**Background**

A national postal operator is renewing the belt drives of its parcel-sorting lines by public tender. Each drive is a servo motor with a planetary gearbox. It hangs horizontally from its output face and turns a toothed-belt pulley. The inverters, brackets, pulleys and cables stay in place. Depot staff do the repairs.

**Goals**

- 38 N m continuous at 80 rpm, and 61 N m for short accelerations, from a motor rated at 370 W.
- No more than 15 arcmin of play at the output shaft.
- 20,000 hours without regreasing.
- Motor and gearbox can be exchanged separately with hand tools, without opening either.
- The cable outlet can be turned by hand on site through at least 270 degrees.

**Constraints**

- Volume: 3,000 units a year.
- Bracket: 60 mm centring bore and four M6 screws on a 70 mm circle, at 45 degrees.
- Pulley: made for a shaft end 20 mm across and 36 mm long, with a 6 mm key and an M6 thread for its screw. The pulley's middle lies 22 mm in front of the bracket face, where the belt pulls with 650 N.
- Room: 260 mm behind the bracket face, 115 mm wide, 135 mm high. One person lifts the unit into place, so it may weigh 7 kg at most.
- Supply: 215 V three-phase from the inverter, up to 3.5 A. The inverter reads a two-pole resolver and a Pt1000 sensor, and provides safe torque off. The cables end in a 9-way power plug and a 12-way signal plug.
- The belts are level, so nothing has to be held when power is off.
- Dusty halls at 0 to 40 °C with occasional splashes: IP54. All metal that can be touched is earthed.
- The maker is a mid-sized drive builder with machining, gear cutting, grinding, winding and assembly. Its suppliers cover castings, forgings, profiles, sheet metal, plastics, rubber, heat treatment, coating, electronics and standard parts.

The designer's answer:

**What the belt asks of the motor**

38 N m at 80 rpm is 38 × 8.38 = 318 W at the output. The 370 W motor can supply that through one gear stage, but I have little to waste. The ratio decides the rest.

With 10:1 and an assumed 94 % efficiency, the motor must give 38 / 9.4 = 4.04 N m at 800 rpm. I rate it at 4.4 N m. A 50 mm stator bore and a 45 mm stack then work at an air-gap shear of 4.4 / (2π × 0.025² × 0.045) = 25 kPa, which suits a motor without a fan.

A 5:1 stage would have an easier sun gear, but it needs 8.1 N m from the motor. At the same shear the stack grows to 83 mm. The unit would then reach 270 mm behind the bracket and gain roughly 1.5 kg, so it breaks both limits. A 3,000 rpm motor with two stages would be lighter, but it adds a second set of sun, planets, carrier and bearings. The slow motor already fits, so I keep a single stage.

**Ten to one in one stage**

The sun has 12 teeth, the three planets 48 and the fixed ring 108, so the ratio is 1 + 108/12 = 10. At module 0.6 the planets orbit at 18 mm, and the ring's teeth fit inside an 80 mm barrel with 7.1 mm of wall behind their roots. Each planet pin carries 38 / (3 × 0.018) = 704 N.

The small sun is the price of this ratio. It is 16MnCr5, hobbed and case-hardened, as are the planets. I estimate 930 MPa on its flanks with even sharing and up to 1,365 MPa with uneven sharing, against about 1,380 MPa allowable. At 61 N m it can reach 1,365 × √(61/38) = 1,730 MPa. The ring is 42CrMo4, broached after quenching and tempering. It sees no later heat, so it stays round.

Play is mostly tooth backlash. 0.05 mm in each mesh gives 0.05 / 18 rad, or 9.5 arcmin. A plain ground pin could leave 0.033 mm in the needle bearing, another 6.3 arcmin, and the total would miss 15. I therefore grind the pins' raceways in six grades and pick each pin for its bearing, leaving 0.003 to 0.013 mm. The total is then 10 to 12 arcmin.

**Two units that come apart**

Cutting the sun on the motor's own shaft would save a bearing and a coupling, but then neither unit comes off without opening the gears. I give the motor a standard flange, with a 95 mm pilot and four holes on 115 mm, and a plain 14 mm shaft. That shaft enters a slit sleeve, which a clamp ring closes with one M5 screw. At 6 kN in the screw the ring holds about 18 N m, less what bending the ring and sleeve takes, against a motor peak of 6.9 N m. A key reaches the screw through a plugged hole in the adapter.

The motor's front bearing, a 6203, locates its shaft. The rear 6201 floats under a wave spring. The gearbox's input bearing also floats axially, by 0.35 mm, so the two units do not fight each other.

**A belt pull in front of the bearings**

The belt acts 27 mm ahead of the front output bearing's centre, and the two 6005 bearings stand 14 mm apart. The front one carries 650 × 41/14 = 1.9 kN. With a capacity of about 11 kN, that gives (11/1.9)³ = 194 million turns, or 40,000 hours at 80 rpm. Spacing them 30 mm apart would cut the load to 1.2 kN, but costs 16 mm of length that I don't need to spend.

A ground spacer of 1.86 mm between the inner rings works against a 2 mm land between the outer rings. This preloads the pair and takes out its play. The output shaft and planet carrier are one piece of 42CrMo4, turned, milled and ground.

**Winding, heat and housing**

The stator has 12 teeth facing ten magnet poles, with one coil of 124 turns on each tooth. It is a closed ring, so a needle must pass the slots; the coils leave it a 1.9 mm lane. Liners and moulded wedges insulate the slots. A ring-shaped board joins the coils into three phases of four.

At 38 N m each phase carries about 1.98 A through 5 ohm, so the copper loses 3 × 1.98² × 5 = 59 W cold, and about 85 W hot. That heat leaves through the housing, so I shrink the stator into it. At 160 °C the 90 mm aluminium bore has grown by 0.29 mm and takes the 90.15 mm stator freely.

The housing has the same section from end to end, so it is an extrusion in 6063, bored from both ends. The flange screws pass along its corner channels. At 3,000 a year the two shields and the rear cover justify die-casting dies. They get draft, and 0.5 mm of stock where they are machined. The adapter and the two gearbox flanges are plain enough to cut from bar and block.

**Leads**

No lead crosses a driven joint. The bought twin connector turns through 330 degrees. A silicone bung in the port below it grips the leads, so that turning it does not pull on their joints. The phases plug into the board. The resolver's cable passes the rear shield in a grommet. Earth goes to a bare boss on that shield, and a separate screw carries it on to the housing.

**Building and exchanging**

The stator goes into the warm housing, then the rotor with the front shield. The connector and its loom follow while the rear is open. Then come the rear shield, the resolver and the cover. The gearbox is built from its output flange back to the adapter, greased, and lowered onto the motor.

To exchange the motor, the depot removes the access plug, turns the shaft until the clamp screw shows, and loosens it. The four M8 screws come out along the corner channels. In the room given, the key cannot get in from the side and the motor cannot be drawn back its 30 mm, so the whole unit comes off its bracket first.

**Against the brief**

- 38 N m at 80 rpm: 4.4 × 9.4 = 41 N m by calculation, and still 38 at an efficiency of 87 %. I estimate 143 °C in the winding at the motor's full 4.4 N m, too near class F's 155 °C for an estimate to settle. To be tested at 40 °C; if it runs hotter, the stack must grow.
- 61 N m peak: to be tested. The motor could push about 65 N m at 3.5 A, so the manual sets the inverter's limit at 3.3 A.
- Play: to be tested. It is 10 to 12 arcmin by calculation with the teeth at their nominal thickness, which leaves 3 for their scatter.
- 20,000 hours: to be tested. The output bearings meet it under 650 N by calculation, but the sun's flanks have 1 % in hand at 38 N m and none at 61. Before release their damage must be summed over the accelerations, and the gears widened if needed; flanks and grease then need a life test.
- Separate exchange: met; one M5 and four M8 screws part the units, and both stay closed.
- Cable outlet: met, 330 degrees against 270, in this room with the cables unplugged.
- Bracket and pulley: met, with a 60 mm pilot, four M6 on 70 mm, and a 20 × 36 mm shaft end with a 6 mm key and an M6 thread.
- Room: met, at 231.5 mm behind the bracket, 119.4 mm high and about 102 mm wide with the connector at its worst angle. The cables' own plugs stand out further, so in this room the outlet has to point forward, over the gearbox.
- Mass: met by estimate, 6.0 kg.
- Supply and plugs: met in type and number of ways. Full speed at peak torque on 215 V is to be tested.
- IP54 and earthing: to be tested. At the output there is no shaft seal beyond those in the bearings. If they let dust or water in, the flange needs a lip seal.

There are two more weak spots, and I accept neither as it is. The housing may reach about 100 °C, which burns a hand and can't be seen. A yellow hot-surface sign, 50 mm a side, therefore sits on the housing on the same side as the access plug, and the manual tells depot staff to let the motor cool before they touch it. In the room given, that side has only 7.5 mm beside it, so the sign can't be read until the unit is out. A second sign, not in the parts list yet, is therefore to be packed loose with each unit, and the manual has the depot stick it in plain view next to the drive before switching on. The aluminium output flange grows away from its bearings when hot, which lets the carrier tilt a little more. Its 0.02 mm grip is gone after about 37 K, so the tilt and its load on the sun have still to be worked out hot; if they are too much, the flange must be steel. There is no brake, so this drive must not go on a hanging load.

design.py (build123d, millimetres) builds the pieces and their assembly, and ends with product, the parts list, where each made piece names the folder of its shop programs. Its other words: bodies: what moves as one, the first standing still; joins: how the copies of a body hold; joints: a tree, each at 0 in the pose drawn; holds_by: the pair that keeps a setting, or hand, or load; couples: gears, screws, belts and cables; cables: drawn only; order: each copy with the way it comes from, and how far; show: about six seconds of the product at work; planet: wheels on a carrier; in_place: wound, tied or threaded where it sits; yearly: how many are made in a year; spec: the ratings, loads, sizes and flows of such a product; drives: what moves each axis; tools: tool points with their payload; tolerances: datums, sizes and fits that matter, by piece. Part 1 of 3:

FILE: design.py
"""Servo gearmotor: a 12-tooth, 10-pole servo motor of 4.4 N m with a 10:1 planetary gearbox, size 80.

Round pieces are built about their own z. Stations (names ending in _X) are measured along the
shaft from the motor's flange face, toward the output. Angles run from +y over the top.
"""
import math

from build123d import *


# ---- Fits and allowances, on diameter
PRESS, FINE_PRESS = 0.03, 0.02  # steel pressed into steel; the finer for the seats of the needle cups and the output bearings (N6)
SHRINK = 0.15  # the stator in its housing, which is warmed to 160 C to take it and still grips it when the motor runs hot
CENTRING, SLIP = 0.02, 0.04  # spigots: those that centre the gears (H6/h6) and the shields (H6/js6), and the resolver's
BEARING_FIT = 0.01  # tight on m5 journals and in M6 seats, loose in the floating H6 seats
TRUE_TO = 0.02  # position of the seats and spigots that carry rotor and gears
LEAD = 0.5  # lead-in chamfer
EDGE = 0.3  # broken edge
CAST_STOCK = 0.5  # on the machined faces of die castings
CAST_ROUND, RIB_FOOT = 1, 0.8
DRAFT, CORE_DRAFT = 1.5, 2.5
PITCH = {2.5: 0.45, 3: 0.5, 4: 0.7, 5: 0.8, 6: 1, 8: 1.25}
CLEAR = {2.5: 2.9, 3: 3.4, 4: 4.5, 5: 5.5, 8: 9}
DRILL_POINT = 140
CORD, CORD_GROOVE_W, CORD_GROOVE_DEPTH, SHIELD_SEAL_D = 1.5, 2, 1.15, 88.5  # O-rings, squeezed 23 %
CREEP_DEPTH, CREEP_SQUEEZE = 1.25, 0.5  # those round the floating bearings 17 %

# ---- Standard parts: bore, outside, width, outside of the inner ring
B6005, B6004, B6203, B6201 = (25, 47, 12, 31), (20, 42, 12, 27), (17, 40, 12, 24.4), (12, 32, 10, 18.4)
# DIN 471 and DIN 472: thickness, groove, groove width, lug, back, plier hole, gap
CLIP25, CLIP20, CLIP17 = (1.2, 23.9, 1.3, 4.4, 3, 2, 4.2), (1.2, 19, 1.3, 4, 2.6, 2, 3.6), (1, 16.2, 1.1, 3.8, 2.3, 1.7, 3.3)
CLIP42, CLIP40 = (1.75, 44.5, 1.85, 5.9, 4.1, 2.5, 7.1), (1.75, 42.5, 1.85, 5.8, 3.9, 2.5, 7)
CAP_HEAD = {3: (5.5, 2.5), 4: (7, 3), 5: (8.5, 4)}  # ISO 4762: head, key
LOW_HEAD = (13, 5, 5)  # DIN 7984 M8: head, height, key
WEDGE_WASHER, EARTH_WASHER, SEAL_WASHER = (8.7, 13.5, 2), (3.2, 6, 0.4), (3.2, 6, 1)  # bore, outside, thick
SUNK_HEAD = 2.24  # ISO 10642, times the thread
TIE_WASHER = (4.3, 7, 0.5)  # serrated on both faces
WAVE_OD, WAVE_ID, WAVE_T, WAVE_HIGH, WAVE_FREE = 31.6, 26.4, 0.4, 1.6, 2.65
NEEDLE_OD, NEEDLE_L, NEEDLE_D, NEEDLES, CUP_WALL = 14, 10, 1.5, 18, 0.5  # HK1010
THRUST_OD, THRUST_T = 16, 0.5  # DIN 988
DOWEL, CLAMP_PIN = (4, 10, 0.8), (3, 14, 0.6)  # ISO 8752: diameter, length, wall

# ---- Motor, outside
SQUARE = 100
AXIS_HEIGHT = SQUARE / 2
RIB_WIDTH, RIB_ROUND, CHANNEL_ROUND = 67, 3, 4  # the cross that the corner channels leave
SHIELD_T, FLANGE_ROUND = 8.5, 5
HOUSING_L = 85
HOUSING_FRONT_X = -SHIELD_T
HOUSING_X = HOUSING_FRONT_X - HOUSING_L
REAR_X = HOUSING_X - SHIELD_T
FRONT_PARTING, REAR_PARTING, FLANGE_STEP = -5.5, 4, 0.25
COVER_D, COVER_L, COVER_WALL, COVER_ROUND = 63, 30, 3.2, 1.5
COVER_X = REAR_X - COVER_L
MOTOR_PILOT_D, MOTOR_PILOT_H, FLANGE_PCD, FLANGE_SCREW_L = 95, 3, 115, 25  # pilot and hole circle of IEC 60072 flange FF115
POCKET_L, POCKET_W, POCKET_DEPTH, POCKET_ROUND = 8, 11, 4, 2.5  # for the outside bonding screw
BOND_X, BOND_Y, BOND_DEPTH = HOUSING_X + POCKET_L / 2, -45.5, 7
PLATE_L, PLATE_H, PLATE_X, PLATE_DROP = 76, 26, -50, 1.5  # rating plate
SIGN_SIDE = 50  # hot-surface sign, across from the rating plate
LABEL_W, LABEL_L, LABEL_X, LABEL_START = 15, 70, 60, 145  # on the gearbox
LABEL_T, LABEL_ROUND = 0.1, 2

# ---- Motor, inside
TIE_HOLES = [(u * 27.5, v * 43.5) for u in (-1, 1) for v in (-1, 1)]
TIE_L, TIE_SINK, TIE_SINK_D = 95, 5, 7.5
LINK_AT, LINK_L, LINK_DEPTH = TIE_HOLES[-1][::-1], 12, 10  # the screw that earths the housing from the rear shield
EXTRUDED_BORE, STOP_BORE, RELIEF_W = 87, 88, 2
SPIGOT_D, SPIGOT_BORE, SPIGOT_L, SPIGOT_GROOVE_AT = 91, 84, 5.5, 1
WEB_T, SHIELD_RIB_T, FRONT_RIBS, FRONT_RIB_X = 3.5, 2.5, 8, -11
FRONT_HUB_D, FRONT_HUB_X, FRONT_LIP_BORE = 47, -20.5, 35
FRONT_BEARING_X = -15
REAR_FLOOR, REAR_HUB_D, REAR_HUB_H, REAR_LIP_BORE = 4.5, 38, 17, 26
REAR_BEARING_X = -96
COVER_SEAT_D, COVER_SEAT_DEPTH, COVER_SEAL_D = 63.5, 1, 58
BOSS_PCD, BOSS_D, BOSS_H = 49, 7, 9.5  # three for the resolver, three for the cover
RESOLVER_ANGLES, COVER_ANGLES = (0, 120, 240), (60, 180, 300)
COVER_FOOT, COVER_WELL_D, COVER_BOSS_D = 5, 6.5, 10
LEAD_HOLE_R, LEAD_HOLE_D, LEAD_SINK_D = 23.7, 6, 8.6  # the resolver's plug passes this hole
GROMMET_D, GROMMET_T = 8.4, 1.5
POWER_LEAD_D, RESOLVER_LEAD_D, SENSOR_LEAD_D, CORE_D = 1.5, 3, 2, 0.7
EARTH_AT, EARTH_BOSS_H, EARTH_DEPTH, EARTH_TURN, EARTH_SPOT_D = (-27, 20), 11, 6.5, 35, 8
TERMINAL_T, TERMINAL_D, TERMINAL_BARREL, TERMINAL_NECK, TERMINAL_L = 0.75, 5.7, 3.3, 4.2, 9

TEETH, POLES, FIRST_TOOTH = 12, 10, 15
SHEET, SHEETS = 0.5, 90
STACK_L = SHEET * SHEETS
STACK_FRONT_X = -25
STACK_X = STACK_FRONT_X - STACK_L
STATOR_D, STATOR_BORE = 90, 50
TOOTH_W, SHOE_R, YOKE_R, SLOT_MOUTH, SLOT_ROUND = 6.8, 27, 40, 2.5, 0.75
NOTCH_ANGLE, NOTCH_W, NOTCH_R = 277.5, 4.4, 43.8  # the notch lines the stack up and takes the key screw
PEG_R, PEG_HOLE, PEG_D, PEG_L = 42.2, 2, 1.8, 2.5
LINER_T, LINER_LIP, LINER_PROUD = 0.25, 2, 2  # the lips run round the tooth tips and down the slot's mouth
WEDGE_HEAD_W, WEDGE_HEAD_RADII, WEDGE_FIN_T, WEDGE_END = 3.1, (27.5, 28.2, 29.6), 0.8, 40.9
SADDLE_H, SADDLE_ROUND, SADDLE_END = 3.2, 1.2, 43.5
INNER_WALL, OUTER_WALL = (1.6, 10, 7), (2.2, 19, 9.5)  # of an insulator: thick, wide, high
BOARD_PEG_R, BOARD_PEG_D, BOARD_PEG_HOLE = 41, 1.6, 2
COIL_INSET, COIL_GAP, COIL_CORNER, TAIL_RADII = 0.5, 1, 1, (31.8, 36.5)  # the gaps of two coils let the winding needle pass
TURNS, WIRE_D, COIL_OHMS, PEAK_AMPS = 124, 0.53, 1.25, 3.5  # 0.6 over its enamel, the wire fills 69 % of a coil's room
BOARD_D, BOARD_BORE, BOARD_T, TAIL_HOLE = 86, 36, 1.6, 0.9
BOARD_X = STACK_X - OUTER_WALL[2] - BOARD_T
PHASE_ANGLE, PHASE_R, PHASE_PITCH, PHASE_PIN, PHASE_HOLE = 120, 33.5, 5, 1, 1.2
PHASE_RADII = {phase: PHASE_R + k * PHASE_PITCH for k, phase in enumerate("UVW", -1)}
PHASE_SOCKET, PHASE_PLUG = (7, 15.4, 6.4), (8, 13.4, 4)  # long, wide, high
PLUG_KEY = (1, 0.4)  # the rib that lets a plug in one way round only; each plug goes in by half its length
SENSOR_ANGLE, SENSOR_R, SENSOR_SIZE, SENSOR_HOLE = 60, 35, (4, 1.8, 16), 4.5

ROTOR_D, ROTOR_BORE, NIB_W, NIB_H = 42, 20, 1.2, 2
ROTOR_HOLE_D, ROTOR_HOLE_R = 5, 15.5
KNURL_X, KNURL_L, KNURL_DEPTH = STACK_FRONT_X - 2, 20, 0.15  # a straight knurl, DIN 82 RAA 0.6, drives the rotor pack; it is drawn plain
MAGNET_T, MAGNET_ARC, GLUE, BAND_T = 3, 32, 0.05, 0.4
MAGNET_D = ROTOR_D + 2 * MAGNET_T
BALANCE_T = 2.5
MOTOR_SHAFT_D, MOTOR_SHAFT_L, COLLAR_D, NECK_D = 14, 30, 23, 17  # IEC 60072 shaft end 14 k6 x 30, plain
RESOLVER_D, RESOLVER_L, RESOLVER_BORE, RESOLVER_ROTOR_D, RESOLVER_GAP = 37, 16, 9.52, 20, 0.3  # size 15
RESOLVER_PILOT, RESOLVER_EAR_T, RESOLVER_EAR_R, RESOLVER_EAR_W = 1.5, 2, 27.5, 12
RESOLVER_FRONT_X = REAR_X + COVER_SEAT_DEPTH + RESOLVER_PILOT
RESOLVER_X = RESOLVER_FRONT_X - RESOLVER_L
RESOLVER_LUG, RESOLVER_PLUG = (7, 10, 7), (8, 2.8, 4.6)  # long, wide, high
LUG_TURN, LUG_MOUTH, LUG_WALL, LUG_Z = 208, 16, 2.8, 4  # the socket, as seen from the grommet
MOTOR_SHAFT_X = RESOLVER_X + 0.5
END_THREAD_DEPTH, END_WASHER = 11, (4.3, 12, 1.6)  # DIN 7349

# ---- Twin connector, size 615/915: z up from its foot, the barrels toward -y
PLUG_X, PLUG_TURN, PLUG_SWING, SWING_CLEAR = -79, 2, 330, 17.2
FOOT, FOOT_T, FOOT_HOLES, GASKET_T, GASKET_GAP, PORT_D = 25, 2.5, 20, 0.5, 0.4, 17
BUNG_D, BUNG_T, BUNG_SINK, BUNG_DRAFT = 17.6, 4, 2, 0.5  # the lead clamp in the port
LEAD_WAYS = {  # where the leads rise through the port: x, y, diameter
    "U": (-3.2, -0.8, POWER_LEAD_D), "V": (-3.2, -3.3, POWER_LEAD_D), "W": (-3.2, -5.8, POWER_LEAD_D), "earth": (-6, -3, POWER_LEAD_D),
    "resolver": (-5.6, 1.8, RESOLVER_LEAD_D), "sensor": (-3.8, 5.4, SENSOR_LEAD_D)}
SWIVEL_D, SWIVEL_NECK_D, SWIVEL_UNDER, SWIVEL_TOP, LID_W = 22.5, 22, 5.5, 19, 13  # the foot's screws lie outside the swivel
HOOD_Z, HOOD_SEAM, HOOD_POST_D = 16, (-2, -21), 6  # the hood's seam runs round the swivel, and down to the barrels between these two y
TUBE_D, TUBE_PITCH, TUBE_Z, TUBE_START, TUBE_END = 16.6, 19, 10.5, 13, 38
BARREL_D, BARREL_BORE, BARREL_TAIL_D, BARREL_TAIL, BARREL_L = 15.4, 13.6, 14.6, 8, 11
LID_SCREW_Y, LID_SCREW_L, LID_THREAD, LID_END = -12, 8, 7, 17.5
INSERT_START, INSERT_END, CONTACT_D, CONTACT_L = 24, 41, 1, 25
SIGNAL_PINS = [(5.2 * math.cos(math.radians(30 * k)), 5.2 * math.sin(math.radians(30 * k))) for k in range(12)]
POWER_PINS = [(-3.3, 0.3), (-1.5, 3.4), (1.9, 3.2), (3.3, -0.1)]
SPARE_PINS = [(-3.8, -3.2), (-1.6, -4.6), (0, -1.8), (1.6, -4.6), (3.8, -3.2)]

# ---- Gearbox, outside
ADAPTER_L, ADAPTER_CORNER = 39.5, 4
CLAMP_X, CLAMP_OFFSET, ACCESS_DEPTH, ACCESS_SINK = 16.5, 14, 11, 1
BARREL_OD, RING_L, FLANGE_L = 80, 45, 15
RING_X = ADAPTER_L
SEAM_X = RING_X + RING_L
FACE_X = SEAM_X + FLANGE_L
RADIAL_X, RADIAL_SCREWS, RADIAL_SINK, RADIAL_L = 46, 4, 0.5, 12
PILOT_D, PILOT_H, MOUNT_PCD, MOUNT_DEPTH = 60, 3, 70, 10  # size 80 output face: pilot 60 h7, 4 x M6 on 70
SHAFT_D, SHAFT_L, SHAFT_REACH, SHAFT_THREAD_DEPTH, SHAFT_CENTRE_D = 20, 36, 40, 16, 9.6  # 20 h7; centre DIN 332 DR M6, its radius drawn as a cone
TIP_X = FACE_X + SHAFT_REACH
KEY_W, KEY_L, KEY_DEPTH = 6, 28, 3.5  # DIN 6885 A
KEY_X = TIP_X - SHAFT_L / 2
KEY_ANGLE, CLIP_ANGLE = 240, -10

# ---- Gearbox, inside
MODULE, PRESSURE_ANGLE, SHIFT, THINNING = 0.6, 20, 0.45, 0.025  # each wheel gives half the backlash
SUN_TEETH, PLANET_TEETH, PLANETS = 12, 48, 3
RING_TEETH = SUN_TEETH + 2 * PLANET_TEETH
RATIO = 1 + RING_TEETH / SUN_TEETH
ORBIT_R = MODULE * (SUN_TEETH + PLANET_TEETH) / 2
SUN_D, PLANET_D = MODULE * (SUN_TEETH + 2 + 2 * SHIFT), MODULE * (PLANET_TEETH + 2 - 2 * SHIFT)
RING_BORE, RING_ROOT_D = 63.4, MODULE * (RING_TEETH + 2.5 - 2 * SHIFT)
RECESS_DEPTH, CAVITY_D, ADAPTER_WEB, ADAPTER_PCD, ADAPTER_THREAD = 3.5, 72, 7, 61, 19
INPUT_FLANGE_D, OUTPUT_SPIGOT_D, RING_SEAT, OUTPUT_SEAT, RING_GAP = 70, 72, 10.5, 18, 0.1
INPUT_HUB_D, INPUT_HUB_X, INPUT_LIP_BORE, FLOAT = 52, 29.5, 37, 0.25
INPUT_BEARING_X = 35
INPUT_X, INPUT_SLEEVE_D, INPUT_STEP_D, INPUT_COLLAR_D, INPUT_COLLAR_X = 8, 18, 21, 26, 29
INPUT_BORE_X, INPUT_SLIT_W, INPUT_SLIT_L = 31.5, 1, 19
CLAMP_D, CLAMP_W, CLAMP_SLIT_W, CLAMP_HINGE, CLAMP_SEAT, CLAMP_SINK_D = 43, 14, 1.5, 7, 6, 9.5
CLAMP_PIN_HOLE = 3.3  # in the sleeve
SUN_X, SUN_W, SUN_SHANK_D, SUN_SHANK_L = RING_X + RING_SEAT, 15, 6, 18
PLANET_W, PLANET_PLAY, PIN_D, PIN_HEAD_T, PIN_SHANK_D, PIN_SHANK_L, PIN_EDGE = 14, 0.1, 10, 1.5, 8, 7.5, 0.2
RACEWAY_D, RACEWAY_GRADE = 10.02, 0.005  # the pins are ground in six grades, 10.01 to 10.035, and picked to leave their needles 0.003 to 0.013 of play
PLANET_SINK_D, PLANET_SINK = 18, 2  # takes the pin's head; the needles so lie toward the carrier, which evens the load along the sun as it winds up
CARRIER_X, CARRIER_D, CARRIER_T, CARRIER_COLLAR_D = 65.5, 54, 8, 30
SUN_ROOM_D, SUN_ROOM, SKIRT_BORE = 12, 1, 56
PLANET_X = CARRIER_X - THRUST_T - PLANET_PLAY - PLANET_W
NEEDLE_X = PLANET_X + (PLANET_SINK + PLANET_W) / 2
PIN_X = PLANET_X + PLANET_SINK - PLANET_PLAY - THRUST_T
OUTER_BEARING_X, LAND_T, LAND_BORE = 88.5, 2, 42
INNER_BEARING_X = OUTER_BEARING_X - LAND_T - B6005[2]
PRELOAD_SHIFT, SHIM_T = 0.07, 0.5  # each inner ring is drawn toward the other: the pair stands back to back with 300 N and no play
SPACER_T = LAND_T - 2 * PRELOAD_SHIFT
INNER_RINGS_X = (INNER_BEARING_X + PRELOAD_SHIFT, OUTER_BEARING_X - PRELOAD_SHIFT)
DOWEL_X, DOWEL_ANGLE, DOWEL_SLOT = 79, 270, 0.5

UP = (Align.CENTER, Align.CENTER, Align.MIN)
DOWN = (Align.CENTER, Align.CENTER, Align.MAX)


# ---------------------------------------------------------------- Sketches and features that pieces share
def polar(radius, angle):
    return radius * math.cos(math.radians(angle)), radius * math.sin(math.radians(angle))


def lean(depth, angle=CORE_DRAFT):
    """What draft adds to a diameter over this depth."""
    return 2 * depth * math.tan(math.radians(angle))


def outline(origin, *corners):
    """A half section as (radius, z), from corners (diameter, station) or (diameter, station, chamfer)."""
    spots = [Vector(c[0] / 2, c[1] - origin) for c in corners]
    points = []
    for k, (corner, spot) in enumerate(zip(corners, spots)):
        if len(corner) == 3:
            points += [spot + (other - spot).normalized() * corner[2] for other in (spots[k - 1], spots[(k + 1) % len(spots)])]
        else:
            points.append(spot)
    return [(p.X, p.Y) for p in points]


def half_section(points, radius=0):
    with BuildSketch(Plane.XZ) as section:
        Polygon(*points, align=None)
        if radius:
            fillet([v for v in section.vertices() if v.X > 0], radius)
    return section.sketch


def groove(diameter, floor, start, width):
    """The four corners of a groove, in the order in which an outline meets them."""
    return (diameter, start), (floor, start), (floor, start + width), (diameter, start + width)


def drilled_depth(size, thread):
    return thread + 3 * PITCH[size]


def tapped_hole(size, thread):
    """A blind tapped hole, down from z = 0, with its run-out and drill point."""
    core, depth = size - PITCH[size], drilled_depth(size, thread)
    point = core / 2 / math.tan(math.radians(DRILL_POINT / 2))
    with BuildPart() as hole:
        revolve(half_section(outline(0, (0, 0), (size, 0), (size, -thread), (core, -thread), (core, -depth), (0, -depth - point))))
    return hole.part


def radial(angle, radius, z):
    """A place on a round face, with its z pointing outward."""
    return Plane((*polar(radius, angle), z), x_dir=(0, 0, 1), z_dir=(*polar(1, angle), 0)).location


def cross():
    """The motor's section: a square with a channel at each corner."""
    with BuildSketch() as section:
        Rectangle(SQUARE, RIB_WIDTH)
        Rectangle(RIB_WIDTH, SQUARE)
        fillet(section.vertices().sort_by_distance((0, 0, 0))[:4], CHANNEL_ROUND)
        fillet([v for v in section.vertices() if max(abs(v.X), abs(v.Y)) > SQUARE / 2 - EDGE], RIB_ROUND)
    return section.sketch


def shield_rib(start, end, floor, height):
    """A drafted rib along x, that rises from the floor."""
    with BuildPart() as rib:
        with BuildSketch(Plane.XY.offset(floor)):
            with Locations(((start + end) / 2, 0)):
                Rectangle(end - start, SHIELD_RIB_T)
        extrude(amount=abs(height), dir=(0, 0, height), taper=CORE_DRAFT)
    return rib.part


def flank(teeth, shift, root_d, tip_d, thinning, steps=4):
    """Points (radius, half the tooth's angle) up an involute flank."""
    alpha = math.radians(PRESSURE_ANGLE)
    pitch_r = MODULE * teeth / 2
    base_r = pitch_r * math.cos(alpha)
    half = (MODULE * (math.pi / 2 + 2 * shift * math.tan(alpha)) - thinning) / (2 * pitch_r) + math.tan(alpha) - alpha
    start = max(base_r, root_d / 2)
    radii = [start + (tip_d / 2 - start) * k / steps for k in range(steps + 1)]
    rolls = [math.acos(min(1, base_r / r)) for r in radii]
    return [(r, math.degrees(half - math.tan(a) + a)) for r, a in zip(radii, rolls)]


def gear(teeth, shift, root_d, tip_d, thinning, first=0):
    """The outline of a spur gear, with a tooth at the angle first."""
    side, step = flank(teeth, shift, root_d, tip_d, thinning), 360 / teeth
    foot = side[0][1]
    edges = []
    for middle in (first + k * step for k in range(teeth)):
        for way in (-1, 1):
            edges.append(Edge.make_spline([polar(r, middle + way * a) for r, a in side]))
            if side[0][0] > root_d / 2:
                edges.append(Edge.make_line(polar(root_d / 2, middle + way * foot), polar(side[0][0], middle + way * foot)))
        edges.append(Edge.make_three_point_arc(*(polar(tip_d / 2, middle + way * side[-1][1]) for way in (-1, 0, 1))))
        edges.append(Edge.make_three_point_arc(*(polar(root_d / 2, middle + a) for a in (foot, step / 2, step - foot))))
    return Face(Wire.combine(edges)[0])


# ---------------------------------------------------------------- Motor housing, shields and cover
HOUSING_OUTLINE = outline(
    HOUSING_X, (0, HOUSING_X), (SPIGOT_D + 2 * LEAD, HOUSING_X), (SPIGOT_D, HOUSING_X + LEAD), (SPIGOT_D, HOUSING_X + SPIGOT_L + LEAD),
    (STOP_BORE, HOUSING_X + SPIGOT_L + LEAD), (STOP_BORE, STACK_X), (SPIGOT_D, STACK_X), (SPIGOT_D, STACK_X + RELIEF_W),
    (STATOR_D, STACK_X + RELIEF_W), (STATOR_D, STACK_FRONT_X + LEAD), (SPIGOT_D, STACK_FRONT_X + 3 * LEAD),
    (SPIGOT_D, HOUSING_FRONT_X - LEAD), (SPIGOT_D + 2 * LEAD, HOUSING_FRONT_X), (0, HOUSING_FRONT_X))
PORT_PLACE = radial(90, SQUARE / 2, PLUG_X - HOUSING_X)
FOOT_SCREWS = [(u * FOOT_HOLES / 2, v * FOOT_HOLES / 2) for u in (-1, 1) for v in (-1, 1)]
KEY_SCREW_X, KEY_SCREW_L = STACK_X + STACK_L / 2, 6
POCKET_FLOOR = RIB_WIDTH / 2 - POCKET_DEPTH


def make_motor_housing():
    with BuildPart() as housing:
        extrude(cross(), amount=HOUSING_L)
        with Locations(*TIE_HOLES):
            Hole(CLEAR[4] / 2)
        revolve(half_section(HOUSING_OUTLINE), mode=Mode.SUBTRACT)  # stator seat, its shoulder and the shields' seats
        with BuildSketch(Plane(PORT_PLACE)):  # cable port and screws of the connector
            Circle(PORT_D / 2)
            with Locations(*FOOT_SCREWS):
                Circle(2.5 / 2)
        extrude(amount=-SHIELD_T, mode=Mode.SUBTRACT)
        with BuildSketch(Plane(radial(90, POCKET_FLOOR, 0))):  # pocket of the bonding screw
            with Locations((0, -SQUARE / 2)):
                RectangleRounded(2 * POCKET_L, 2 * POCKET_W, POCKET_ROUND)
        extrude(amount=2 * POCKET_DEPTH, mode=Mode.SUBTRACT)
        with Locations(radial(90, POCKET_FLOOR, BOND_X - HOUSING_X) * Pos(0, BOND_Y)):
            add(tapped_hole(3, BOND_DEPTH), mode=Mode.SUBTRACT)
        with Locations(Pos(*LINK_AT) * Rot(180, 0, 0)):
            add(tapped_hole(4, LINK_DEPTH), mode=Mode.SUBTRACT)
        with Locations(radial(NOTCH_ANGLE, NOTCH_R, KEY_SCREW_X - HOUSING_X)):  # M4 for the screw that keys the stator
            Cylinder(4 / 2, 2 * KEY_SCREW_L, align=UP, mode=Mode.SUBTRACT)
    return housing.part


def front_shield_casting():
    """As it leaves the die, with stock on the faces that fit."""
    face, back, end = CAST_STOCK, HOUSING_FRONT_X - CAST_STOCK, HOUSING_FRONT_X - SPIGOT_L - CAST_STOCK
    top, hub_end, lip = MOTOR_PILOT_H + CAST_STOCK, FRONT_HUB_X - CAST_STOCK, FRONT_BEARING_X + B6203[2] - CAST_STOCK
    pilot, spigot, seat, lip_bore = MOTOR_PILOT_D + 2 * CAST_STOCK, SPIGOT_D + 2 * CAST_STOCK, B6203[1] - CAST_STOCK, FRONT_LIP_BORE - 2 * CAST_STOCK
    with BuildPart() as shield:
        with BuildSketch(Plane.XY.offset(FRONT_PARTING)):
            RectangleRounded(SQUARE, SQUARE, FLANGE_ROUND)
        extrude(amount=face - FRONT_PARTING, taper=DRAFT)
        with BuildSketch(Plane.XY.offset(FRONT_PARTING)):  # a step runs round the flange at the parting
            RectangleRounded(SQUARE - 2 * FLANGE_STEP, SQUARE - 2 * FLANGE_STEP, FLANGE_ROUND - FLANGE_STEP)
        extrude(amount=FRONT_PARTING - back, dir=(0, 0, -1), taper=DRAFT)
        Hole(SPIGOT_D / 2 - LEAD)
        revolve(half_section(outline(
            0, (lip_bore, 0), (pilot - 2 * WEB_T - lean(top), 0), (pilot - 2 * WEB_T, top), (pilot, top), (pilot + lean(top + WEB_T), -WEB_T),
            (spigot + lean(SPIGOT_L), back + LEAD), (spigot, end), (SPIGOT_BORE, end), (SPIGOT_BORE - lean(-end - WEB_T), -WEB_T),
            (FRONT_HUB_D + lean(-hub_end - WEB_T, DRAFT), -WEB_T), (FRONT_HUB_D, hub_end), (seat, hub_end),
            (seat - lean(lip - hub_end, DRAFT), lip), (lip_bore + lean(-lip, 2 * CORE_DRAFT), lip)), CAST_ROUND))
        with PolarLocations(0, FRONT_RIBS):
            add(shield_rib(FRONT_HUB_D / 2 - 1, SPIGOT_BORE / 2 + 1, -WEB_T + LEAD, FRONT_RIB_X + WEB_T))
        fillet(shield.edges(Select.NEW).filter_by_position(Axis.Z, FRONT_RIB_X + 1, 0), RIB_FOOT)
        with Locations((0, 0, back)), PolarLocations(FLANGE_PCD / 2, 4, 45):
            Cone(CLEAR[8] / 2 - CAST_STOCK - lean(face - back) / 2, CLEAR[8] / 2 - CAST_STOCK, face - back, align=UP, mode=Mode.SUBTRACT)
    return shield.part


SHIELD_SPIGOT, SPIGOT_GROOVE_D = SPIGOT_D - CENTRING, SPIGOT_D - 2 * CORD_GROOVE_DEPTH
FRONT_SEAT = B6203[1] - BEARING_FIT
FRONT_SHIELD_OUTLINE = outline(  # what the lathe leaves standing
    0, (FRONT_LIP_BORE, MOTOR_PILOT_H), (MOTOR_PILOT_D, MOTOR_PILOT_H, LEAD), (MOTOR_PILOT_D, 0), (1.4 * SQUARE, 0),
    (1.4 * SQUARE, HOUSING_FRONT_X), (SHIELD_SPIGOT, HOUSING_FRONT_X),
    *groove(SHIELD_SPIGOT, SPIGOT_GROOVE_D, HOUSING_FRONT_X - SPIGOT_GROOVE_AT, -CORD_GROOVE_W),
    (SHIELD_SPIGOT, HOUSING_FRONT_X - SPIGOT_L, LEAD), (SPIGOT_BORE - 4, HOUSING_FRONT_X - SPIGOT_L), (SPIGOT_BORE - 4, FRONT_HUB_X),
    (FRONT_SEAT, FRONT_HUB_X, LEAD), *groove(FRONT_SEAT, CLIP40[1], FRONT_BEARING_X - CLIP40[2], CLIP40[2]),
    (FRONT_SEAT, FRONT_BEARING_X + B6203[2]), (FRONT_LIP_BORE, FRONT_BEARING_X + B6203[2]))


def make_front_shield():
    with BuildPart() as shield:
        add(front_shield_casting())
        revolve(half_section(FRONT_SHIELD_OUTLINE), mode=Mode.INTERSECT)
        with PolarLocations(FLANGE_PCD / 2, 4, 45):
            Hole(CLEAR[8] / 2)
        with Locations(*TIE_HOLES):  # M4
            Hole(4 / 2)
    return shield.part


REAR_CREEP_X = REAR_BEARING_X + B6201[2] / 2  # an O-ring keeps each floating bearing from creeping round
INPUT_CREEP_X = INPUT_BEARING_X + B6004[2] / 2
REAR_LIP = REAR_BEARING_X - WAVE_HIGH - REAR_X
RESOLVER_SEAT = COVER_SEAT_DEPTH + RESOLVER_PILOT + EDGE


def rear_shield_casting():
    """As it leaves the die, with stock on the faces that fit."""
    face, end, hub_end = SHIELD_T + CAST_STOCK, SHIELD_T + SPIGOT_L + CAST_STOCK, REAR_HUB_H + CAST_STOCK
    spigot, seat, lip_bore, lip = SPIGOT_D + 2 * CAST_STOCK, B6201[1] - CAST_STOCK, REAR_LIP_BORE - 3 * CAST_STOCK, REAR_LIP + CAST_STOCK
    with BuildPart() as shield:
        with BuildSketch(Plane.XY.offset(REAR_PARTING)) as plate:
            add(cross())
        extrude(plate.sketch, amount=face - REAR_PARTING, taper=DRAFT)
        extrude(plate.sketch, amount=REAR_PARTING, dir=(0, 0, -1), taper=DRAFT)
        fillet(shield.edges().group_by(Axis.Z)[0], CAST_ROUND)
        Hole(SPIGOT_D / 2 - LEAD)
        revolve(half_section(outline(
            0, (lip_bore, 0), (spigot + 2 * CAST_ROUND, 0), (spigot + lean(SPIGOT_L), face - LEAD), (spigot, end), (SPIGOT_BORE, end),
            (SPIGOT_BORE - lean(end - REAR_FLOOR), REAR_FLOOR), (REAR_HUB_D + lean(hub_end - REAR_FLOOR, DRAFT), REAR_FLOOR),
            (REAR_HUB_D, hub_end), (seat, hub_end), (seat - lean(hub_end - lip, DRAFT), lip),
            (lip_bore + lean(lip, 2 * CORE_DRAFT), lip)), CAST_ROUND))
        with PolarLocations(0, 6):  # ribs and screw bosses
            add(shield_rib(REAR_HUB_D / 2 - 1, SPIGOT_BORE / 2 + 1, REAR_FLOOR - LEAD, BOSS_H - REAR_FLOOR - 1))
        fillet(shield.edges(Select.NEW).filter_by_position(Axis.Z, 0, BOSS_H - 2), RIB_FOOT)
        with Locations((0, 0, REAR_FLOOR - LEAD)):
            with PolarLocations(BOSS_PCD / 2, 6):
                Cone((BOSS_D + lean(BOSS_H - REAR_FLOOR)) / 2, BOSS_D / 2, BOSS_H - REAR_FLOOR + LEAD, align=UP)
            with Locations(EARTH_AT):
                Cone((BOSS_D + lean(EARTH_BOSS_H - REAR_FLOOR)) / 2, BOSS_D / 2, EARTH_BOSS_H + CAST_STOCK - REAR_FLOOR + LEAD, align=UP)
        with Locations(*TIE_HOLES, *[(v, u) for u, v in TIE_HOLES]):  # the lobes are cored; five take screws
            Cone((TIE_SINK_D + lean(TIE_SINK)) / 2, TIE_SINK_D / 2, TIE_SINK - CAST_STOCK, align=UP, mode=Mode.SUBTRACT)
    return shield.part


COVER_GROOVE_D = COVER_SEAL_D + CORD - CORD_GROOVE_W
REAR_SHIELD_OUTLINE = outline(  # what the lathe leaves standing
    0, (REAR_LIP_BORE, RESOLVER_SEAT), (RESOLVER_D + SLIP, RESOLVER_SEAT), (RESOLVER_D + SLIP, COVER_SEAT_DEPTH, EDGE),
    (COVER_GROOVE_D, COVER_SEAT_DEPTH), (COVER_GROOVE_D, COVER_SEAT_DEPTH + CORD_GROOVE_DEPTH),
    (COVER_GROOVE_D + 2 * CORD_GROOVE_W, COVER_SEAT_DEPTH + CORD_GROOVE_DEPTH), (COVER_GROOVE_D + 2 * CORD_GROOVE_W, COVER_SEAT_DEPTH),
    (COVER_SEAT_D, COVER_SEAT_DEPTH), (COVER_SEAT_D, -1), (1.4 * SQUARE, -1), (1.4 * SQUARE, SHIELD_T), (SHIELD_SPIGOT, SHIELD_T),
    *groove(SHIELD_SPIGOT, SPIGOT_GROOVE_D, SHIELD_T + SPIGOT_GROOVE_AT, CORD_GROOVE_W), (SHIELD_SPIGOT, SHIELD_T + SPIGOT_L, LEAD),
    (SPIGOT_BORE - 4, SHIELD_T + SPIGOT_L), (SPIGOT_BORE - 4, REAR_HUB_H), (B6201[1] + BEARING_FIT, REAR_HUB_H, LEAD),
    *groove(B6201[1] + BEARING_FIT, B6201[1] + 2 * CREEP_DEPTH, REAR_CREEP_X - REAR_X + CORD_GROOVE_W / 2, -CORD_GROOVE_W),
    (B6201[1] + BEARING_FIT, REAR_LIP), (REAR_LIP_BORE, REAR_LIP))


def make_rear_shield():
    with BuildPart() as shield:
        add(rear_shield_casting())
        revolve(half_section(REAR_SHIELD_OUTLINE), mode=Mode.INTERSECT)
        with Locations(*TIE_HOLES, LINK_AT):  # spot-faced, and left bare
            Cylinder(TIE_SINK_D / 2, TIE_SINK, align=UP, mode=Mode.SUBTRACT)
            Hole(CLEAR[4] / 2)
        with PolarLocations(BOSS_PCD / 2, 6):
            Hole(3 / 2)
        with Locations((*EARTH_AT, EARTH_BOSS_H)):  # likewise
            Cylinder(EARTH_SPOT_D / 2, 2 * CAST_STOCK, align=UP, mode=Mode.SUBTRACT)
            add(tapped_hole(3, EARTH_DEPTH), mode=Mode.SUBTRACT)
        with Locations((0, LEAD_HOLE_R, COVER_SEAT_DEPTH + GROMMET_T)):  # for the grommet of the resolver's lead
            Cylinder(LEAD_SINK_D / 2, REAR_HUB_H, align=UP, mode=Mode.SUBTRACT)
            Hole(LEAD_HOLE_D / 2)
    return shield.part


COVER_H = COVER_L + COVER_SEAT_DEPTH
COVER_HOLES = [polar(BOSS_PCD / 2, a) for a in COVER_ANGLES]


def rear_cover_casting():
    """As it leaves the die, with stock on the rim."""
    rim, bore, well = COVER_H + CAST_STOCK, COVER_D - 2 * COVER_WALL, COVER_H - COVER_FOOT
    with BuildPart() as cover:
        Cone((COVER_D - lean(rim, 1)) / 2, COVER_D / 2, rim, align=UP)
        fillet(cover.edges().sort_by(Axis.Z)[0], COVER_ROUND)
        with BuildSketch(Plane.XY.offset(rim)) as hollow:  # three screw bosses stand in from the wall
            Circle(bore / 2)
            with PolarLocations(BOSS_PCD / 2 + COVER_BOSS_D / 2, len(COVER_ANGLES), COVER_ANGLES[0]):
                SlotCenterToCenter(COVER_BOSS_D, COVER_BOSS_D, mode=Mode.SUBTRACT)
            fillet(hollow.vertices().group_by(lambda v: round(math.hypot(v.X, v.Y)))[-1].filter_by(lambda v: abs(v.Y) > EDGE), 2 * CAST_ROUND)
        extrude(amount=COVER_WALL - rim, taper=DRAFT, mode=Mode.SUBTRACT)
        fillet(cover.edges(Select.LAST).group_by(Axis.Z)[0], CAST_ROUND)
        with Locations(*COVER_HOLES):  # screw wells
            Cone((COVER_WELL_D + lean(well, DRAFT)) / 2, COVER_WELL_D / 2, well, align=UP, mode=Mode.SUBTRACT)
    return cover.part


def make_rear_cover():
    with BuildPart() as cover:
        add(rear_cover_casting())
        split(bisect_by=Plane.XY.offset(COVER_H), keep=Keep.BOTTOM)
        with Locations(*COVER_HOLES):
            Hole(CLEAR[3] / 2)
    return cover.part


# ---------------------------------------------------------------- Stator
HALF_PITCH = 180 / TEETH
TOOTH_ANGLES = [FIRST_TOOTH + 2 * HALF_PITCH * k for k in range(TEETH)]


def from_tooth(along, across):
    """A point beside a tooth, seen from the middle line of the next slot."""
    spot = Vector(along, across).rotate(Axis.Z, -HALF_PITCH)
    return spot.X, spot.Y


SLOT_TIP = from_tooth(SHOE_R, SHOE_R * math.tan(math.radians(HALF_PITCH)) - SLOT_MOUTH / 2 / math.cos(math.radians(HALF_PITCH)))
SLOT_SIDE = [from_tooth(SHOE_R, TOOTH_W / 2), from_tooth(YOKE_R, TOOTH_W / 2)]
SLOT_CORNERS = [SLOT_TIP, *SLOT_SIDE, (YOKE_R / math.cos(math.radians(HALF_PITCH)), 0), *[(u, -v) for u, v in (*SLOT_SIDE[::-1], SLOT_TIP)]]


def slot_sketch():
    with BuildSketch() as slot:
        with BuildLine():
            Polyline((STATOR_BORE / 2 - 1, -SLOT_MOUTH / 2), *SLOT_CORNERS, (STATOR_BORE / 2 - 1, SLOT_MOUTH / 2), close=True)
        make_face()
        fillet([slot.vertices().sort_by_distance(corner)[0] for corner in SLOT_CORNERS], SLOT_ROUND)
    return slot.sketch


def make_stator_lamination():
    with BuildPart() as lamination:
        with BuildSketch():
            Circle((STATOR_D + SHRINK) / 2)
            Circle(STATOR_BORE / 2, mode=Mode.SUBTRACT)
            with PolarLocations(0, TEETH, FIRST_TOOTH + HALF_PITCH):
                add(slot_sketch(), mode=Mode.SUBTRACT)
            with PolarLocations(PEG_R, TEETH, FIRST_TOOTH):
                Circle(PEG_HOLE / 2, mode=Mode.SUBTRACT)
            with PolarLocations(NOTCH_R + NOTCH_W / 2, 1, NOTCH_ANGLE):
                RectangleRounded(NOTCH_W, NOTCH_W, EDGE, mode=Mode.SUBTRACT)
        extrude(amount=SHEET)
    return lamination.part


LINER_END = (SLOT_TIP[0] - LINER_LIP, -SLOT_MOUTH / 2)
LINER_L = STACK_L + 2 * LINER_PROUD


def make_slot_liner():
    with BuildPart() as liner:
        with BuildSketch():
            with BuildLine():
                FilletPolyline(LINER_END, *SLOT_CORNERS, (LINER_END[0], -LINER_END[1]), radius=SLOT_ROUND)
                offset(amount=LINER_T, side=Side.LEFT)
            make_face()
        extrude(amount=LINER_L)
    return liner.part


def make_slot_wedge():
    """Pushed in after winding: its stem shuts the slot's mouth, its head hooks over the liner's lips, and its fin parts the two coils."""
    stem, (neck, head, fin) = SLOT_MOUTH / 2 - LINER_T - GLUE, WEDGE_HEAD_RADII
    with BuildPart() as wedge:
        with BuildSketch(Plane.XZ):
            side = [(LINER_END[0], stem), (neck, stem), (head, WEDGE_HEAD_W / 2), (fin, WEDGE_FIN_T / 2), (WEDGE_END, WEDGE_FIN_T / 2)]
            Polygon(*[(u, -v) for u, v in side], *side[::-1], align=None)
        extrude(amount=-LINER_L)
        with BuildSketch():  # a notch, which in one slot takes the temperature sensor
            with Locations((SENSOR_R, 0)):
                RectangleRounded(SENSOR_HOLE, 2 * (SENSOR_SIZE[2] - SADDLE_H + LINER_PROUD), EDGE)
        extrude(amount=WEDGE_FIN_T, both=True, mode=Mode.SUBTRACT)
    return wedge.part


def make_tooth_insulator():
    """Lies on the end of a tooth that points along x; the coil is wound over its saddle."""
    with BuildPart() as insulator:
        for middle, (thick, wide, high) in ((SHOE_R - INNER_WALL[0] / 2, INNER_WALL), (YOKE_R + OUTER_WALL[0] / 2, OUTER_WALL)):
            with BuildSketch():
                with Locations((middle, 0)):
                    RectangleRounded(thick, wide, LEAD)
            extrude(amount=high, taper=1)
        with BuildSketch(Plane.YZ.offset(SADDLE_END)) as saddle:
            Rectangle(TOOTH_W, SADDLE_H, align=(Align.CENTER, Align.MIN))
            fillet(saddle.vertices().group_by(Axis.Y)[-1], SADDLE_ROUND)
        extrude(amount=SHOE_R - LEAD - SADDLE_END)
        fillet(insulator.edges(Select.NEW).filter_by_position(Axis.X, SHOE_R - EDGE, YOKE_R + EDGE).filter_by_position(Axis.Z, EDGE, 2 * SADDLE_H), LEAD)
        with Locations((PEG_R, 0)):
            Cylinder(PEG_D / 2, PEG_L, align=DOWN)
        with Locations((BOARD_PEG_R, 0, OUTER_WALL[2])):
            Cylinder(BOARD_PEG_D / 2, BOARD_T + LEAD, align=UP)
    return insulator.part


def make_coil():
    """Its turns are drawn as one pack with its two ends"""
    wide, long, bend = TOOTH_W + 2 * LINER_T + 2 * GLUE, STACK_L + 2 * SADDLE_H, SADDLE_ROUND
    with BuildPart() as coil:
        for along, short in ((SHOE_R + COIL_INSET, COIL_CORNER), (SHOE_R + COIL_INSET + COIL_CORNER, 0), (YOKE_R - COIL_INSET, 0)):  # it leaves room for the wedge's head
            build = along * math.tan(math.radians(HALF_PITCH)) - COIL_GAP - short - wide / 2
            with BuildSketch(Plane.YZ.offset(along)):
                RectangleRounded(wide + 2 * build, long + 2 * build, bend + build)
        loft(ruled=True)
        with BuildSketch(Plane.YZ):
            RectangleRounded(wide, long, bend)
        extrude(amount=YOKE_R, mode=Mode.SUBTRACT)
        with Locations(*[(r, 0, -long / 2 - 1) for r in TAIL_RADII]):
            Cylinder(WIRE_D / 2, OUTER_WALL[2] + BOARD_T - SADDLE_H, align=DOWN)
    return coil.part


def make_interconnect_board():
    """Joins the coils in star, four to a phase."""
    with BuildPart() as board:
        with BuildSketch():
            Circle(BOARD_D / 2)
            Circle(BOARD_BORE / 2, mode=Mode.SUBTRACT)
            for radius, hole in ((BOARD_PEG_R, BOARD_PEG_HOLE), *[(r, TAIL_HOLE) for r in TAIL_RADII]):
                with PolarLocations(radius, TEETH, FIRST_TOOTH):
                    Circle(hole / 2, mode=Mode.SUBTRACT)
            with Locations(*[polar(r, PHASE_ANGLE) for r in PHASE_RADII.values()]):
                Circle(PHASE_HOLE / 2, mode=Mode.SUBTRACT)
            with Locations(polar(SENSOR_R, SENSOR_ANGLE)):
                Circle(SENSOR_HOLE / 2, mode=Mode.SUBTRACT)
        extrude(amount=BOARD_T)
    return board.part


def keyed_plug(long, wide, high):
    """It goes in toward -x, as far as its origin."""
    with BuildPart() as plug:
        Box(long, wide, high)
        with Locations((0, wide / 2, 0)):
            Box(long, 2 * PLUG_KEY[1], PLUG_KEY[0])
    return plug.part


PHASE_MOUTH = Pos(PHASE_SOCKET[0] / 2, 0, -PHASE_SOCKET[2] / 2)


def make_phase_socket():
    """It hangs under the board, with its mouth toward +x."""
    with BuildPart() as header:
        Box(*PHASE_SOCKET, align=DOWN)
        with GridLocations(0, PHASE_PITCH, 1, len(PHASE_RADII)):
            Cylinder(PHASE_PIN / 2, BOARD_T + 1, align=UP)
        with Locations(PHASE_MOUTH):
            add(keyed_plug(*PHASE_PLUG), mode=Mode.SUBTRACT)
    return header.part


def make_temperature_sensor():
    with BuildPart() as sensor:
        with BuildSketch():
            with Locations((SENSOR_R, 0)):
                SlotOverall(*SENSOR_SIZE[:2])
        extrude(amount=SENSOR_SIZE[2])
    return sensor.part


# ---------------------------------------------------------------- Rotor
FRONT_JOURNAL, REAR_JOURNAL, ROTOR_SEAT, RESOLVER_JOURNAL = B6203[0] + BEARING_FIT, B6201[0] + BEARING_FIT, ROTOR_BORE + PRESS, RESOLVER_BORE - 0.02
MOTOR_SHAFT_OUTLINE = outline(
    MOTOR_SHAFT_X, (0, MOTOR_SHAFT_X), (RESOLVER_JOURNAL, MOTOR_SHAFT_X, LEAD), (RESOLVER_JOURNAL, RESOLVER_FRONT_X),
    (REAR_JOURNAL, RESOLVER_FRONT_X, EDGE), (REAR_JOURNAL, REAR_BEARING_X + B6201[2]), (NECK_D, REAR_BEARING_X + B6201[2], EDGE),
    (NECK_D, STACK_X - BALANCE_T - 1), (ROTOR_SEAT, STACK_X - BALANCE_T - 1, LEAD), (ROTOR_SEAT, STACK_FRONT_X + BALANCE_T),
    (COLLAR_D, STACK_FRONT_X + BALANCE_T), (COLLAR_D, FRONT_BEARING_X, EDGE), (FRONT_JOURNAL, FRONT_BEARING_X),
    *groove(FRONT_JOURNAL, CLIP17[1], FRONT_BEARING_X + B6203[2], CLIP17[2]), (FRONT_JOURNAL, 0, EDGE),
    (MOTOR_SHAFT_D, 0), (MOTOR_SHAFT_D, MOTOR_SHAFT_L, LEAD), (0, MOTOR_SHAFT_L))


def make_motor_shaft():
    with BuildPart() as shaft:
        revolve(half_section(MOTOR_SHAFT_OUTLINE))
        with Locations(Rot(180, 0, 0)):
            add(tapped_hole(4, END_THREAD_DEPTH), mode=Mode.SUBTRACT)
    return shaft.part


def make_rotor_lamination():
    with BuildPart() as lamination:
        with BuildSketch():
            Circle(ROTOR_D / 2)
            with PolarLocations(ROTOR_D / 2, POLES, 180 / POLES):  # nibs that space the magnets
                RectangleRounded(2 * NIB_H, NIB_W, EDGE)
            Circle(ROTOR_BORE / 2, mode=Mode.SUBTRACT)
            with PolarLocations(ROTOR_HOLE_R, POLES):
                Circle(ROTOR_HOLE_D / 2, mode=Mode.SUBTRACT)
        extrude(amount=SHEET)
    return lamination.part


BALANCE_OUTLINE = outline(0, (ROTOR_BORE, 0, LEAD), (MAGNET_D, 0), (MAGNET_D, BALANCE_T), (ROTOR_BORE, BALANCE_T, LEAD))


def make_balancing_plate():
    with BuildPart() as plate:
        revolve(half_section(BALANCE_OUTLINE))
    return plate.part

def make_magnet():
    with BuildPart() as magnet:
        with BuildSketch(Plane.XZ.rotated((0, 0, -MAGNET_ARC / 2))):
            with Locations((ROTOR_D / 2 + GLUE, 0)):
                Rectangle(MAGNET_T - GLUE, STACK_L, align=Align.MIN)
        revolve(revolution_arc=MAGNET_ARC)
    return magnet.part


def sleeve(bore, outside, length):
    with BuildPart() as ring:
        with BuildSketch():
            Circle(outside / 2)
            Circle(bore / 2, mode=Mode.SUBTRACT)
        extrude(amount=length)
    return ring.part


def make_magnet_band():
    return sleeve(MAGNET_D, MAGNET_D + 2 * BAND_T, STACK_L)


def make_resolver_rotor():
    return sleeve(RESOLVER_BORE, RESOLVER_ROTOR_D, RESOLVER_L)


LUG_PLACE = Pos(0, LEAD_HOLE_R, LUG_Z) * Rot(0, 0, LUG_TURN) * Pos(LUG_MOUTH, 0) * Rot(0, 0, 180)


def make_resolver_stator():
    with BuildPart() as stator:
        Cylinder(RESOLVER_D / 2, RESOLVER_L, align=UP)
        chamfer(stator.edges().filter_by(GeomType.CIRCLE), LEAD)
        with BuildSketch(Plane.XY.offset(RESOLVER_L - RESOLVER_PILOT)):  # slotted ears, for setting it to the poles
            with PolarLocations(RESOLVER_EAR_R / 2, len(RESOLVER_ANGLES)):
                Rectangle(RESOLVER_EAR_R, RESOLVER_EAR_W)
            Circle(RESOLVER_EAR_R, mode=Mode.INTERSECT)
            with PolarLocations(BOSS_PCD / 2, len(RESOLVER_ANGLES)):
                SlotCenterToCenter(3, CLEAR[3], rotation=90, mode=Mode.SUBTRACT)
        extrude(amount=-RESOLVER_EAR_T)
        with Locations(LUG_PLACE):  # its socket
            with Locations((0, LUG_WALL)):
                Box(*RESOLVER_LUG, align=(Align.MAX, Align.MAX, Align.CENTER))
            add(keyed_plug(*RESOLVER_PLUG), mode=Mode.SUBTRACT)
        Hole(RESOLVER_ROTOR_D / 2 + RESOLVER_GAP)
    return stator.part


# ---------------------------------------------------------------- Gearbox
RECESS_D = MOTOR_PILOT_D + 0.03  # G7 on the j6 pilot
ADAPTER_BORE = outline(
    0, (0, 0), (RECESS_D + 2 * LEAD, 0), (RECESS_D, LEAD), (RECESS_D, RECESS_DEPTH), (CAVITY_D, RECESS_DEPTH), (CAVITY_D, ADAPTER_L - ADAPTER_WEB),
    (INPUT_HUB_D, ADAPTER_L - ADAPTER_WEB), (INPUT_HUB_D, ADAPTER_L - LEAD), (INPUT_HUB_D + 2 * LEAD, ADAPTER_L), (0, ADAPTER_L))
ACCESS_PLACE = radial(180, SQUARE / 2, CLAMP_X) * Pos(0, -CLAMP_OFFSET)


def make_adapter():
    with BuildPart() as adapter:
        with BuildSketch() as block:
            Rectangle(SQUARE, SQUARE)
            chamfer(block.vertices(), ADAPTER_CORNER)
        extrude(amount=ADAPTER_L)
        chamfer(adapter.edges().filter_by(Plane.XY), EDGE)
        revolve(half_section(ADAPTER_BORE), mode=Mode.SUBTRACT)
        with Locations(Rot(180, 0, 0)), PolarLocations(FLANGE_PCD / 2, 4, 45):
            add(tapped_hole(8, ADAPTER_THREAD), mode=Mode.SUBTRACT)
        with PolarLocations(ADAPTER_PCD / 2, 4, 45):
            Hole(CLEAR[5] / 2)
        with Locations(ACCESS_PLACE):  # the key reaches the clamp screw through here
            Cylinder(8 / 2, ACCESS_DEPTH, align=DOWN, mode=Mode.SUBTRACT)
            CounterSinkHole(6.8 / 2, 8 / 2 + LEAD, depth=SQUARE / 4, counter_sink_angle=90)
    return adapter.part


INPUT_LIP_X = INPUT_BEARING_X + B6004[2] + FLOAT
INPUT_CLIP_X = INPUT_BEARING_X - CLIP42[2]
RADIAL_ANGLES = [360 / RADIAL_SCREWS * k for k in range(RADIAL_SCREWS)]
RADIAL_THREAD = 9
INPUT_FLANGE_OUTLINE = outline(
    INPUT_HUB_X, (B6004[1] + BEARING_FIT, INPUT_HUB_X, LEAD), (INPUT_HUB_D - CENTRING, INPUT_HUB_X, LEAD), (INPUT_HUB_D - CENTRING, RING_X),
    (INPUT_FLANGE_D - CENTRING, RING_X, EDGE), (INPUT_FLANGE_D - CENTRING, RING_X + RING_SEAT, LEAD), (INPUT_LIP_BORE, RING_X + RING_SEAT),
    (INPUT_LIP_BORE, INPUT_LIP_X), (B6004[1] + BEARING_FIT, INPUT_LIP_X),
    *groove(B6004[1] + BEARING_FIT, B6004[1] + 2 * CREEP_DEPTH, INPUT_CREEP_X + CORD_GROOVE_W / 2, -CORD_GROOVE_W),
    *groove(B6004[1] + BEARING_FIT, CLIP42[1], INPUT_BEARING_X, -CLIP42[2]))


def make_input_flange():
    """Closes the ring gear and carries the input bearing"""
    with BuildPart() as flange:
        revolve(half_section(INPUT_FLANGE_OUTLINE))
        with PolarLocations(ADAPTER_PCD / 2, 4, 45):
            Hole(5 / 2)
        with Locations(*[radial(a, INPUT_FLANGE_D / 2, RADIAL_X - INPUT_HUB_X) for a in RADIAL_ANGLES]):
            add(tapped_hole(4, RADIAL_THREAD), mode=Mode.SUBTRACT)
    return flange.part


INPUT_JOURNAL, INPUT_BORE = B6004[0] + BEARING_FIT, MOTOR_SHAFT_D + 0.02
INPUT_SHAFT_OUTLINE = outline(
    INPUT_X, (INPUT_BORE, INPUT_X, LEAD), (INPUT_SLEEVE_D, INPUT_X, LEAD), (INPUT_SLEEVE_D, CLAMP_X + CLAMP_W / 2), (INPUT_STEP_D, CLAMP_X + CLAMP_W / 2),
    (INPUT_STEP_D, INPUT_COLLAR_X), (INPUT_COLLAR_D, INPUT_COLLAR_X, EDGE), (INPUT_COLLAR_D, INPUT_BEARING_X, EDGE), (INPUT_JOURNAL, INPUT_BEARING_X),
    *groove(INPUT_JOURNAL, CLIP20[1], INPUT_BEARING_X + B6004[2], CLIP20[2]), (INPUT_JOURNAL, SUN_X, EDGE),
    (SUN_SHANK_D, SUN_X, EDGE), (SUN_SHANK_D, INPUT_BORE_X), (INPUT_BORE, INPUT_BORE_X))


def make_input_shaft():
    """Its slit sleeve grips the motor's shaft"""
    with BuildPart() as shaft:
        revolve(half_section(INPUT_SHAFT_OUTLINE))
        Box(INPUT_SLIT_W, INPUT_COLLAR_D, INPUT_SLIT_L, align=UP, mode=Mode.SUBTRACT)
        with Locations(radial(180, 0, CLAMP_X - INPUT_X)):  # for the clamp ring's pin
            Cylinder(CLAMP_PIN_HOLE / 2, INPUT_SLEEVE_D, align=UP, mode=Mode.SUBTRACT)
    return shaft.part


CLAMP_BORE = INPUT_SLEEVE_D + 0.02
CLAMP_OUTLINE = outline(0, (CLAMP_BORE, 0, LEAD), (CLAMP_D, 0, LEAD), (CLAMP_D, CLAMP_W, LEAD), (CLAMP_BORE, CLAMP_W, LEAD))
CLAMP_SCREW_PLACE = radial(180, CLAMP_SEAT, CLAMP_W / 2) * Pos(0, -CLAMP_OFFSET)
CLAMP_PIN_PLACE = radial(180, CLAMP_D / 2 - CLAMP_PIN[1], CLAMP_W / 2)


def make_clamp_ring():
    with BuildPart() as ring:
        revolve(half_section(CLAMP_OUTLINE))
        with Locations(CLAMP_SCREW_PLACE):
            Cylinder(CLAMP_SINK_D / 2, CLAMP_D, align=UP, mode=Mode.SUBTRACT)
            Cylinder(CLEAR[5] / 2, CLAMP_SEAT, align=DOWN, mode=Mode.SUBTRACT)
            Cylinder(5 / 2, CLAMP_D, align=DOWN, mode=Mode.SUBTRACT)
        with Locations(CLAMP_PIN_PLACE):  # driven flush, a pin keeps the loosened ring on its sleeve, slit over slit
            Cylinder(CLAMP_PIN[0] / 2, CLAMP_D, align=UP, mode=Mode.SUBTRACT)
        with Locations((0, -CLAMP_HINGE, 0)):  # the slit runs on past the bore, so that the ring gives
            Box(CLAMP_SLIT_W, CLAMP_D, CLAMP_W, align=UP, mode=Mode.SUBTRACT)
    return ring.part


SUN_SHANK = SUN_SHANK_D + PRESS
SUN_OUTLINE = outline(0, (0, -SUN_SHANK_L), (SUN_SHANK, -SUN_SHANK_L, LEAD), (SUN_SHANK, 0), (SUN_D, 0), (SUN_D, SUN_W, LEAD), (0, SUN_W))


def make_sun_gear():
    with BuildPart() as sun:
        extrude(gear(SUN_TEETH, SHIFT, SUN_D - 4.5 * MODULE, SUN_D, THINNING), amount=SUN_W, dir=(0, 0, 1))
        revolve(half_section(outline(0, (SUN_D - 2 * LEAD, SUN_W), (SUN_D + 2 * LEAD, SUN_W), (SUN_D + 2 * LEAD, SUN_W - 2 * LEAD))), mode=Mode.SUBTRACT)
        Cylinder(SUN_SHANK / 2, SUN_SHANK_L, align=DOWN)
        chamfer(sun.edges().sort_by(Axis.Z)[0], LEAD)
    return sun.part


PLANET_BORE = NEEDLE_OD - FINE_PRESS
PLANET_OUTLINE = outline(
    0, (PLANET_BORE, PLANET_SINK, EDGE), (PLANET_SINK_D, PLANET_SINK, LEAD), (PLANET_SINK_D, 0, EDGE), (PLANET_D, 0, LEAD),
    (PLANET_D, PLANET_W, LEAD), (PLANET_BORE, PLANET_W, EDGE))


def make_planet_gear():
    with BuildPart() as planet:
        extrude(gear(PLANET_TEETH, -SHIFT, PLANET_D - 4.5 * MODULE, PLANET_D, THINNING), amount=PLANET_W, dir=(0, 0, 1))
        Hole(PLANET_BORE / 2)
        Cylinder(PLANET_SINK_D / 2, PLANET_SINK, align=UP, mode=Mode.SUBTRACT)
        rims = planet.edges().filter_by(GeomType.CIRCLE).sort_by(SortBy.RADIUS)
        mouth, corner = rims[2:4].sort_by(Axis.Z)
        chamfer([*rims[:2], mouth], EDGE)
        chamfer(corner, LEAD)
        for end, way in ((0, 1), (PLANET_W, -1)):  # the ends of the teeth lead into mesh
            revolve(half_section(outline(0, (PLANET_D - 2 * LEAD, end), (PLANET_D + 2 * LEAD, end), (PLANET_D + 2 * LEAD, end + 2 * way * LEAD))), mode=Mode.SUBTRACT)
    return planet.part


PIN_L, PIN_SHANK = CARRIER_X - PIN_X, PIN_SHANK_D + PRESS
PIN_OUTLINE = outline(  # it is pressed home on its shoulder, which sets the planet's end play
    0, (0, -PIN_HEAD_T), (THRUST_OD, -PIN_HEAD_T, EDGE), (THRUST_OD, 0), (RACEWAY_D, 0), (RACEWAY_D, PIN_L, PIN_EDGE), (PIN_SHANK, PIN_L),
    (PIN_SHANK, PIN_L + PIN_SHANK_L, LEAD), (0, PIN_L + PIN_SHANK_L))


def make_planet_pin():
    with BuildPart() as pin:
        revolve(half_section(PIN_OUTLINE))
    return pin.part


RING_OUTLINE = outline(  # it ends just short of the adapter, which bears on the input flange alone
    RING_X, (INPUT_FLANGE_D, RING_X + RING_GAP, LEAD), (BARREL_OD, RING_X + RING_GAP, LEAD), (BARREL_OD, SEAM_X, EDGE), (OUTPUT_SPIGOT_D, SEAM_X, LEAD),
    (OUTPUT_SPIGOT_D, SEAM_X - OUTPUT_SEAT - LEAD), (RING_BORE, SEAM_X - OUTPUT_SEAT - LEAD, LEAD), (RING_BORE, RING_X + RING_SEAT, LEAD),
    (INPUT_FLANGE_D, RING_X + RING_SEAT))
